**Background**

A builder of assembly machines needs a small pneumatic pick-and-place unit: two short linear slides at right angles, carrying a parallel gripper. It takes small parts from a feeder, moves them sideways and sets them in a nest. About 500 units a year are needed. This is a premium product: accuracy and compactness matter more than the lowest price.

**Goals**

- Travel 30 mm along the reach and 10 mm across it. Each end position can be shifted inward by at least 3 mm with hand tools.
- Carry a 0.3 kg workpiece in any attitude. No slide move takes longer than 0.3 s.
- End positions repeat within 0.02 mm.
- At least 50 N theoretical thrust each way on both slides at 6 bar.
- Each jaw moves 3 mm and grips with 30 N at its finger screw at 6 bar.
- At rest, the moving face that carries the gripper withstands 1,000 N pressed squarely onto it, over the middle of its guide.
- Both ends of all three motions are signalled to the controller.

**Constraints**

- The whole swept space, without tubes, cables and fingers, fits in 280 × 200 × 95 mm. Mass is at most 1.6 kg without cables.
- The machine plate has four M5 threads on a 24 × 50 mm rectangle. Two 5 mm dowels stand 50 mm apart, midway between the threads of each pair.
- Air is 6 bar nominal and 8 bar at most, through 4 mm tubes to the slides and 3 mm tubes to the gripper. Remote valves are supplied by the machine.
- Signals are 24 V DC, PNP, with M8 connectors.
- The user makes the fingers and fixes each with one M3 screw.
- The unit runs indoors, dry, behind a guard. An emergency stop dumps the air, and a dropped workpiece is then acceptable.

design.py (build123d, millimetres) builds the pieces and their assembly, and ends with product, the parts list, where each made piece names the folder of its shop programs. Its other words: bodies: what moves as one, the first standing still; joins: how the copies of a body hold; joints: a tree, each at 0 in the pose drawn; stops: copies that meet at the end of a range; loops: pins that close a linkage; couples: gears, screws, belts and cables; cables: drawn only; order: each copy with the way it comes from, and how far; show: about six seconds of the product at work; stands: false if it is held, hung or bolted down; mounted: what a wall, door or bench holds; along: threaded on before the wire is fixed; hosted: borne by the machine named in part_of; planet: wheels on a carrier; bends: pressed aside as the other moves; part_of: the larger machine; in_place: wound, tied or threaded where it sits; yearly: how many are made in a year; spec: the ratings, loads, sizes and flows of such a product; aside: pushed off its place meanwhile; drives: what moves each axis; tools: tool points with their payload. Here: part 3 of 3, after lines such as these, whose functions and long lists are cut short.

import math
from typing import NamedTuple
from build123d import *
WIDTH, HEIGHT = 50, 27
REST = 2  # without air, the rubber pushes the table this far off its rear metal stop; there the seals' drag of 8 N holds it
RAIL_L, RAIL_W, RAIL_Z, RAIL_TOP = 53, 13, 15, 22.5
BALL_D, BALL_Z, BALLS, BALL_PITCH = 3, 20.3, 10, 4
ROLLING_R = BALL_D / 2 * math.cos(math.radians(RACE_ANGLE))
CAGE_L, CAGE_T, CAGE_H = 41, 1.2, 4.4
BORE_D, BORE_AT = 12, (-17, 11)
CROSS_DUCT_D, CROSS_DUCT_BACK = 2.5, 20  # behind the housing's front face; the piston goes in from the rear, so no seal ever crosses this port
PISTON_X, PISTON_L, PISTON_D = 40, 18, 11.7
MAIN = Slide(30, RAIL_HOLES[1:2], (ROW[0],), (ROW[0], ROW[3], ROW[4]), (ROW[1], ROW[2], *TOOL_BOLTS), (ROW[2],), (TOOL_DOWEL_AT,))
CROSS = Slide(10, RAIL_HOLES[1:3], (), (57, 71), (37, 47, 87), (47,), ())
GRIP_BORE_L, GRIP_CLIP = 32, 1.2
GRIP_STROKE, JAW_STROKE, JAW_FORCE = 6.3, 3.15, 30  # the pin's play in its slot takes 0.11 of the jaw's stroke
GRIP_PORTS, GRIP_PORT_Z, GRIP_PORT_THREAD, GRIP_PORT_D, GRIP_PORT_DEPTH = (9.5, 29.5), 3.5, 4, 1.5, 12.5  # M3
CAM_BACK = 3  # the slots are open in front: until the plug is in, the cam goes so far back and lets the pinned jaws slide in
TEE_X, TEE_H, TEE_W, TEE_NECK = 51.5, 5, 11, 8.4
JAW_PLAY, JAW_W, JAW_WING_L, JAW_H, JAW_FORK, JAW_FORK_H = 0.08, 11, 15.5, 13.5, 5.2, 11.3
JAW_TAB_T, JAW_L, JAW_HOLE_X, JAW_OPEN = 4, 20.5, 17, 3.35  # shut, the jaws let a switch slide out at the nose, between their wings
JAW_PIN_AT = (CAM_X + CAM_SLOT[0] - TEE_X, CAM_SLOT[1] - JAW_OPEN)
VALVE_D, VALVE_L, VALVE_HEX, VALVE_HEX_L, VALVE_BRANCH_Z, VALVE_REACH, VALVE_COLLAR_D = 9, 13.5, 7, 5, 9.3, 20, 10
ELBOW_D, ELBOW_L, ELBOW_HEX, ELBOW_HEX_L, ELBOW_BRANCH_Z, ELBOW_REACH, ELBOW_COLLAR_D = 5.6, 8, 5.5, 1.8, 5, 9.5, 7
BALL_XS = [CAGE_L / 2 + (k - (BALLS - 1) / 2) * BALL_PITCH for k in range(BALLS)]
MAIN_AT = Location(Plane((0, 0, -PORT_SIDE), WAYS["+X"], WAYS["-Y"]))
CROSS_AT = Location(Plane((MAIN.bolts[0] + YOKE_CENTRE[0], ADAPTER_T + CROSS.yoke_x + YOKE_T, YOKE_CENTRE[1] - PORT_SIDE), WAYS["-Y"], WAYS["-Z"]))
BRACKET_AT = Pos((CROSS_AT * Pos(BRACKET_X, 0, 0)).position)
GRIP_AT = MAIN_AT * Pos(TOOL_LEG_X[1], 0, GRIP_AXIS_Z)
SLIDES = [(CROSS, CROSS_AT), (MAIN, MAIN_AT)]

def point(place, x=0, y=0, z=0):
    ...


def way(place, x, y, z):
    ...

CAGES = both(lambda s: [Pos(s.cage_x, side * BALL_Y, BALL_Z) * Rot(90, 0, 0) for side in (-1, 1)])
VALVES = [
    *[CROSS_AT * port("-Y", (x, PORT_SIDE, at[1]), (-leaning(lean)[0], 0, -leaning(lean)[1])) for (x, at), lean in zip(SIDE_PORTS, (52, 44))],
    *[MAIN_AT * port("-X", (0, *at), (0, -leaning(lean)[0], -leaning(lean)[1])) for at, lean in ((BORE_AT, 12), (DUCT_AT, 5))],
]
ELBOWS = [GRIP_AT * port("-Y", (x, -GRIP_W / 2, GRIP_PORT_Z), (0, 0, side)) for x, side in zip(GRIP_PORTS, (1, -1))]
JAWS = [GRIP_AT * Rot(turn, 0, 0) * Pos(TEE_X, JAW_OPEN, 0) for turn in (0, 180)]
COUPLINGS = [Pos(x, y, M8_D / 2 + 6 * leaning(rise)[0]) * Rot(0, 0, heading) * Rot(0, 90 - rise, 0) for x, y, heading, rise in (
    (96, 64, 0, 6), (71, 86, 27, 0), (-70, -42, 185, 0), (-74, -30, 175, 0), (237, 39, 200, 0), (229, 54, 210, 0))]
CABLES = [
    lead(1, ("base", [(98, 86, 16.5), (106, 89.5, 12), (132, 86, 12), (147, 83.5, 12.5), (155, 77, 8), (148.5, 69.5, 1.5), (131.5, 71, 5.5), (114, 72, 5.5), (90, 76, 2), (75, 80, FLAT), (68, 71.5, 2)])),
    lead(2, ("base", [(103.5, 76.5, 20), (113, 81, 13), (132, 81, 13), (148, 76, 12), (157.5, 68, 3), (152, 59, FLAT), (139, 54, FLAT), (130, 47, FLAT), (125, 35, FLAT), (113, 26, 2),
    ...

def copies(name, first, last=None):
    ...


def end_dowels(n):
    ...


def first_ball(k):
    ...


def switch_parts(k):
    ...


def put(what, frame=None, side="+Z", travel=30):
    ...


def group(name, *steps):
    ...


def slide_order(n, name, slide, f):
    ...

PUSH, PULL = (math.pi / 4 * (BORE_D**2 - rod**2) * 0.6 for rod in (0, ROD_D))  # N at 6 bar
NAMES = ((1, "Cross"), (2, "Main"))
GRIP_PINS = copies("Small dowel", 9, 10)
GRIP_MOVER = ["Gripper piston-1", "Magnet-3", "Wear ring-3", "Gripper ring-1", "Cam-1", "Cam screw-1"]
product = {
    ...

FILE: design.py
    "joins": [
        *[[f"Duct ball-{k}", f"{name} housing-1", "press"] for n, name in NAMES for k in (2 * n - 1, 2 * n)],
        *[[f"Cage retainer-{k}", f"Rail-{n}", "press"] for n, _ in NAMES for k in (2 * n - 1, 2 * n)],
        *[[f"Rod bush-{n}", f"Gland-{n}", "press"] for n, _ in NAMES],
        *[[f"Magnet-{n}", f"Piston-{n}", "glue"] for n, _ in NAMES],
        *[[f"Buffer-{k}", f"Cushion sleeve-{k}", "press"] for k in (1, 2, 3, 4)],
        *[[f"Jaw pin-{k}", f"Jaw-{k}", "press"] for k in (1, 2)],
        *[[f"Tie mount-{k}", "Bracket-1", "glue"] for k in (1, 2)],
        *[[f"Dowel-{n}", f"{name} housing-1", "press"] for n, name in NAMES],
        *[[pin, f"{name} table-1", "press"] for n, name in NAMES for pin in end_dowels(n)],
        *[[pin, "Tool bracket-1", "press"] for pin in GRIP_PINS],
        ["Dowel-3", "Main table-1", "press"],
        ["Rod bush-3", "Gripper body-1", "press"],
        ["Gripper circlip-1", "Gripper body-1", "clamp"],  # 13 across when free, it springs onto the floor of its groove
        ["Magnet-3", "Gripper piston-1", "glue"],
        ["Seal washer-1", "Gripper body-1", "glue"],
        # threads locked with adhesive
        *[[f"{name} rod-1", f"{end}-{n}", "glue"] for n, name in NAMES for end in ("Piston", "Driver")],
        *[[screw, f"{name} table-1", "glue"] for n, name in NAMES for end in ("Carrier", "Yoke") for screw in copies(f"{end} screw", 2 * n - 1, 2 * n)],
        ["Cam screw-1", "Gripper piston-1", "glue"],
        ["Table tie-1", "Table mount-1", "tie"],  # a ratchet strap through the saddle's tunnel
    ],
    "joints": [
        *[{"name": name.lower(), "type": "slide", "on": ("base", "cross table")[n - 1], "moves": f"{name.lower()} table", "at": point(frame, slide.rail_x + RAIL_L / 2, 0, BALL_Z),
           "axis": way(frame, 1, 0, 0), "range": [-REST, slide.stroke - REST]} for (n, name), (slide, frame) in zip(NAMES, SLIDES)],
        *[{"name": f"cage {k}", "type": "slide", "on": ("base", "cross table")[n - 1], "moves": f"cage {k}", "at": point(CAGES[k - 1], CAGE_L / 2),
           "axis": way(frame, 1, 0, 0), "range": [-REST / 2, (slide.stroke - REST) / 2]} for (n, _), (slide, frame) in zip(NAMES, SLIDES) for k in (2 * n - 1, 2 * n)],
        *[{"name": f"ball {k}", "type": "hinge", "on": f"cage {k}", "moves": f"ball {k}", "at": point(at, BALL_XS[0]), "axis": way(at, 0, 1, 0)} for k, at in enumerate(CAGES, 1)],
        {"name": "grip", "type": "slide", "on": "main table", "moves": "gripper piston", "at": point(GRIP_AT, GRIP_BORE_L), "axis": way(GRIP_AT, 1, 0, 0), "range": [0, GRIP_STROKE]},
        *[{"name": f"jaw {k}", "type": "slide", "on": "main table", "moves": f"jaw {k}", "at": point(at, TEE_H / 2, JAW_WING_L / 2), "axis": way(at, 0, 1, 0), "range": [-JAW_STROKE, 0]} for k, at in enumerate(JAWS, 1)],
    ],
    "stops": [
        *[{"joint": name.lower(), "at": -REST, "between": [f"Carrier-{n}", f"Cushion sleeve-{2 * n - 1}"]} for n, name in NAMES],
        *[{"joint": name.lower(), "at": slide.stroke - REST, "between": [f"Cushion sleeve-{2 * n}", f"Fixed stop-{n}"]} for (n, name), (slide, _) in zip(NAMES, SLIDES)],
        {"joint": "grip", "at": 0, "between": ["Gripper piston-1", "Gripper plug-1"]},
        {"joint": "grip", "at": GRIP_STROKE, "between": ["Gripper piston-1", "Seal washer-1"]},
    ],
    "bends": [pair for n, _ in NAMES for pair in ([f"Buffer-{2 * n - 1}", f"Carrier-{n}"], [f"Buffer-{2 * n}", f"Fixed stop-{n}"])],
    "couples": [{"follows": f"{follower} {k}", "drive": name.lower(), "ratio": ratio, "friction": True, "planet": True, "between": [first_ball(k), race]}
                for n, name in NAMES for k, side in ((2 * n - 1, -1), (2 * n, 1))
                for follower, ratio, race in (("cage", 0.5, f"Rail-{n}"), ("ball", -side * math.degrees(0.5 / ROLLING_R), f"{name} table-1"))],
    "loops": [{"type": "slot", "between": ["gripper piston", f"jaw {k}"], "at": point(at, *JAW_PIN_AT), "axis": way(at, 0, 0, 1),
               "along": [v / math.hypot(GRIP_STROKE, JAW_STROKE) for v in way(at, GRIP_STROKE, JAW_STROKE, 0)]} for k, at in enumerate(JAWS, 1)],
    # With the payload the cross slide moves 1.2 kg and the main slide 0.64 kg, which allows 260 and 350 mm/s: in this unit both are throttled to 200 mm/s.
    "drives": [
        *[{"joint": name.lower(), "by": [f"{name} housing-1", f"Piston-{n}"], "rated": round(PULL), "peak": round(PUSH), "speed": 800} for n, name in NAMES],
        {"joint": "grip", "by": ["Gripper body-1", "Gripper piston-1"], "rated": round(PULL), "peak": round(PUSH), "speed": 100},
    ],
    "tools": [{"on": "Gripper body-1", "at": point(GRIP_AT, TEE_X + JAW_HOLE_X), "payload_kg": 0.3}],  # an estimate: the jaws hold 13 N by a friction of 0.22
    # Grease: raceways, bores, seals, the cam's slots and the T-slot get a lithium grease, NLGI 2, at assembly, and again every 2 million strokes.
    # Air: 6 bar from the machine's three 5/2 valves; 4 mm tubes to the four flow valves, 3 mm tubes to the gripper's elbows. Its dump valve is the stop, and its guard keeps hands out.
    # Supply: one fused rail, 24 V DC from the machine's controller, 0.1 A a switch at most. Each cable has three cores: +24 V, 0 V and the signal.
    # Switch 1, cross slide back, and 2, cross slide out: leads and extensions 1 and 2, to inputs 1 and 2.
    # Switch 3, main slide back, and 4, main slide out: leads and extensions 3 and 4, to inputs 3 and 4.
    # Switch 5, jaws open, and 6, jaws shut: leads and extensions 5 and 6, to inputs 5 and 6.
    "cables": CABLES,
    "order": [
        put("Bracket-1"), put(copies("Machine screw", 1, 4), CROSS_AT, "+Z", 45), put(copies("Centring sleeve", 1, 2), CROSS_AT, "+Z", 5),
        slide_order(1, "Cross", CROSS, CROSS_AT), put("@cross slide", CROSS_AT, "+Z", 10), put(copies("Base screw", 1, 2), CROSS_AT, "+Z", 42),
        put("Long sleeve-1", MAIN_AT, "+Z", 5), put("Adapter-1", MAIN_AT, "+Z", 8), put(copies("Adapter screw", 1, 4), MAIN_AT, "+Z", 15), put("Centring sleeve-3", MAIN_AT, "+Z", 5),
        slide_order(2, "Main", MAIN, MAIN_AT), put("@main slide", MAIN_AT, "+Z", 25), put(["Base screw-3", "Short base screw-1"], MAIN_AT, "+Z", 42),
        group(
            "gripper",
            put("Gripper body-1"), put("Rod bush-3", GRIP_AT, "-X", 42), put("Gripper rod ring-1", GRIP_AT, "-X", 36), put("Seal washer-1", GRIP_AT, "-X", 34),
            group("gripper piston", put("Gripper piston-1"), put("Gripper ring-1", GRIP_AT, "-X", 15), put("Wear ring-3", GRIP_AT, "-X", 12), put("Magnet-3", GRIP_AT, "-X", 8)),
            put("@gripper piston", GRIP_AT, "-X", 48), put("Cam-1", GRIP_AT, "+X", 18), put("Cam screw-1", GRIP_AT, "+X", 22),
            *[step for k, at in enumerate(JAWS, 1) for step in (
                group(f"jaw {k}", put(f"Jaw-{k}"), put(f"Jaw pin-{k}", at, "-Z", 12)),
                {**put(f"@jaw {k}", at, "+Y", 15), "aside": dict.fromkeys(GRIP_MOVER, way(GRIP_AT, -CAM_BACK, 0, 0))})],
            group("gripper plug", put("Gripper plug-1"), put("Gripper ring-2", GRIP_AT, "+X", 5)), put("@gripper plug", GRIP_AT, "-X", 10), put("Gripper circlip-1", GRIP_AT, "-X", 5),
            *[put(switch_parts(k), GRIP_AT, "-X") for k in (5, 6)], *[put([f"Elbow-{k}", f"Elbow collar-{k}"], GRIP_AT, "-Y", 6) for k in (1, 2)],
            group("tool bracket", put("Tool bracket-1"), put(GRIP_PINS, GRIP_AT, "+X", 8)), put("@tool bracket", GRIP_AT, "-X", 10), put(copies("Gripper screw", 1, 2), GRIP_AT, "-X", 15)),
        put("@gripper", MAIN_AT, "+Z", 30), put(copies("Leg screw", 1, 2), MAIN_AT, "+X", 20),
        *[put(copies(name, 1, 2), MAIN_AT, "+Z", 18) for name in ("Washer", "Spring washer", "Tool bolt")],
        put(copies("Tie mount", 1, 2), BRACKET_AT, "-X", 10), put("Table mount-1", MAIN_AT, "+Z", 10), put("Table mount screw-1", MAIN_AT, "+Z", 12), {"put": ["Table tie-1"], "in_place": "tied"},
        *[step for k, at in enumerate(COUPLINGS, 1) for step in (put(f"Lead plug-{k}", at, "-Z", 8), put(f"Cable socket-{k}", at, "+Z", 8))],
        {"put": ["Coil tie-1"], "in_place": "tied"},
    ],

    "show": [
        {"move": {"cross": -REST, "main": MAIN.stroke - REST}, "seconds": 0.9}, {"move": {"grip": GRIP_STROKE}, "seconds": 0.5}, {"move": {"main": -REST}, "seconds": 0.9},
        {"move": {"cross": CROSS.stroke - REST}, "seconds": 0.7}, {"move": {"main": MAIN.stroke - REST}, "seconds": 0.9}, {"move": {"grip": 0}, "seconds": 0.5},
        {"move": {"main": 0}, "seconds": 0.9}, {"move": {"cross": 0}, "seconds": 0.7},
    ],
    "stands": False,
    "mounted": ["Bracket-1", *copies("Machine screw", 1, 4)],
    "part_of": "assembly machine",
    "spec": {
        "grams": 1280,  # an estimate: slides 470 and 400, brackets 270, gripper 70, fittings and plugs 70
        "volts": 24,
        "mates": [["Cover-2", "M5"], ["Yoke-2", "M4"], ["Main table-1", "M4"], ["Jaw-1", "M3"]],
        "work": [
            *[{"drive": name.lower(), "by": "fluid", "out": name.lower(), "travel": slide.stroke, "newtons": round(PULL), "rated": round(PUSH)} for (_, name), (slide, _) in zip(NAMES, SLIDES)],
            {"drive": "grip", "by": "fluid", "out": "jaw 1", "travel": JAW_STROKE, "newtons": JAW_FORCE, "rated": round(PUSH)},
        ],
        "loads": [
            *[{"in": copy, "bar": 8} for copy in ("Cross housing-1", "Main housing-1", "Gripper body-1")],
            {"on": "Main table-1", "newtons": 1000, "way": way(MAIN_AT, 0, 0, -1), "at": point(MAIN_AT, MAIN.rail_x + RAIL_L / 2, 0, HEIGHT)},
        ],
        "flows": [  # from each fitting to its side of the piston
            *[{"of": "air", "bar": 6, "in": point(VALVES[2 * n - 2 + k], VALVE_REACH - 3, 0, VALVE_BRANCH_Z), "out": point(frame, x, BORE_AT[0], BORE_AT[1] + BORE_D / 2 - 1.5), "bore": 2}
              for (n, _), (slide, frame) in zip(NAMES, SLIDES) for k, x in enumerate((PISTON_X - 5, slide.front - CROSS_DUCT_BACK - 3))],
            *[{"of": "air", "bar": 6, "in": point(at, ELBOW_REACH - 3, 0, ELBOW_BRANCH_Z), "out": point(GRIP_AT, x, 0, BORE_D / 2 - 0.75), "bore": 1} for at, x in zip(ELBOWS, GRIP_PORTS)],
        ],
    },
}
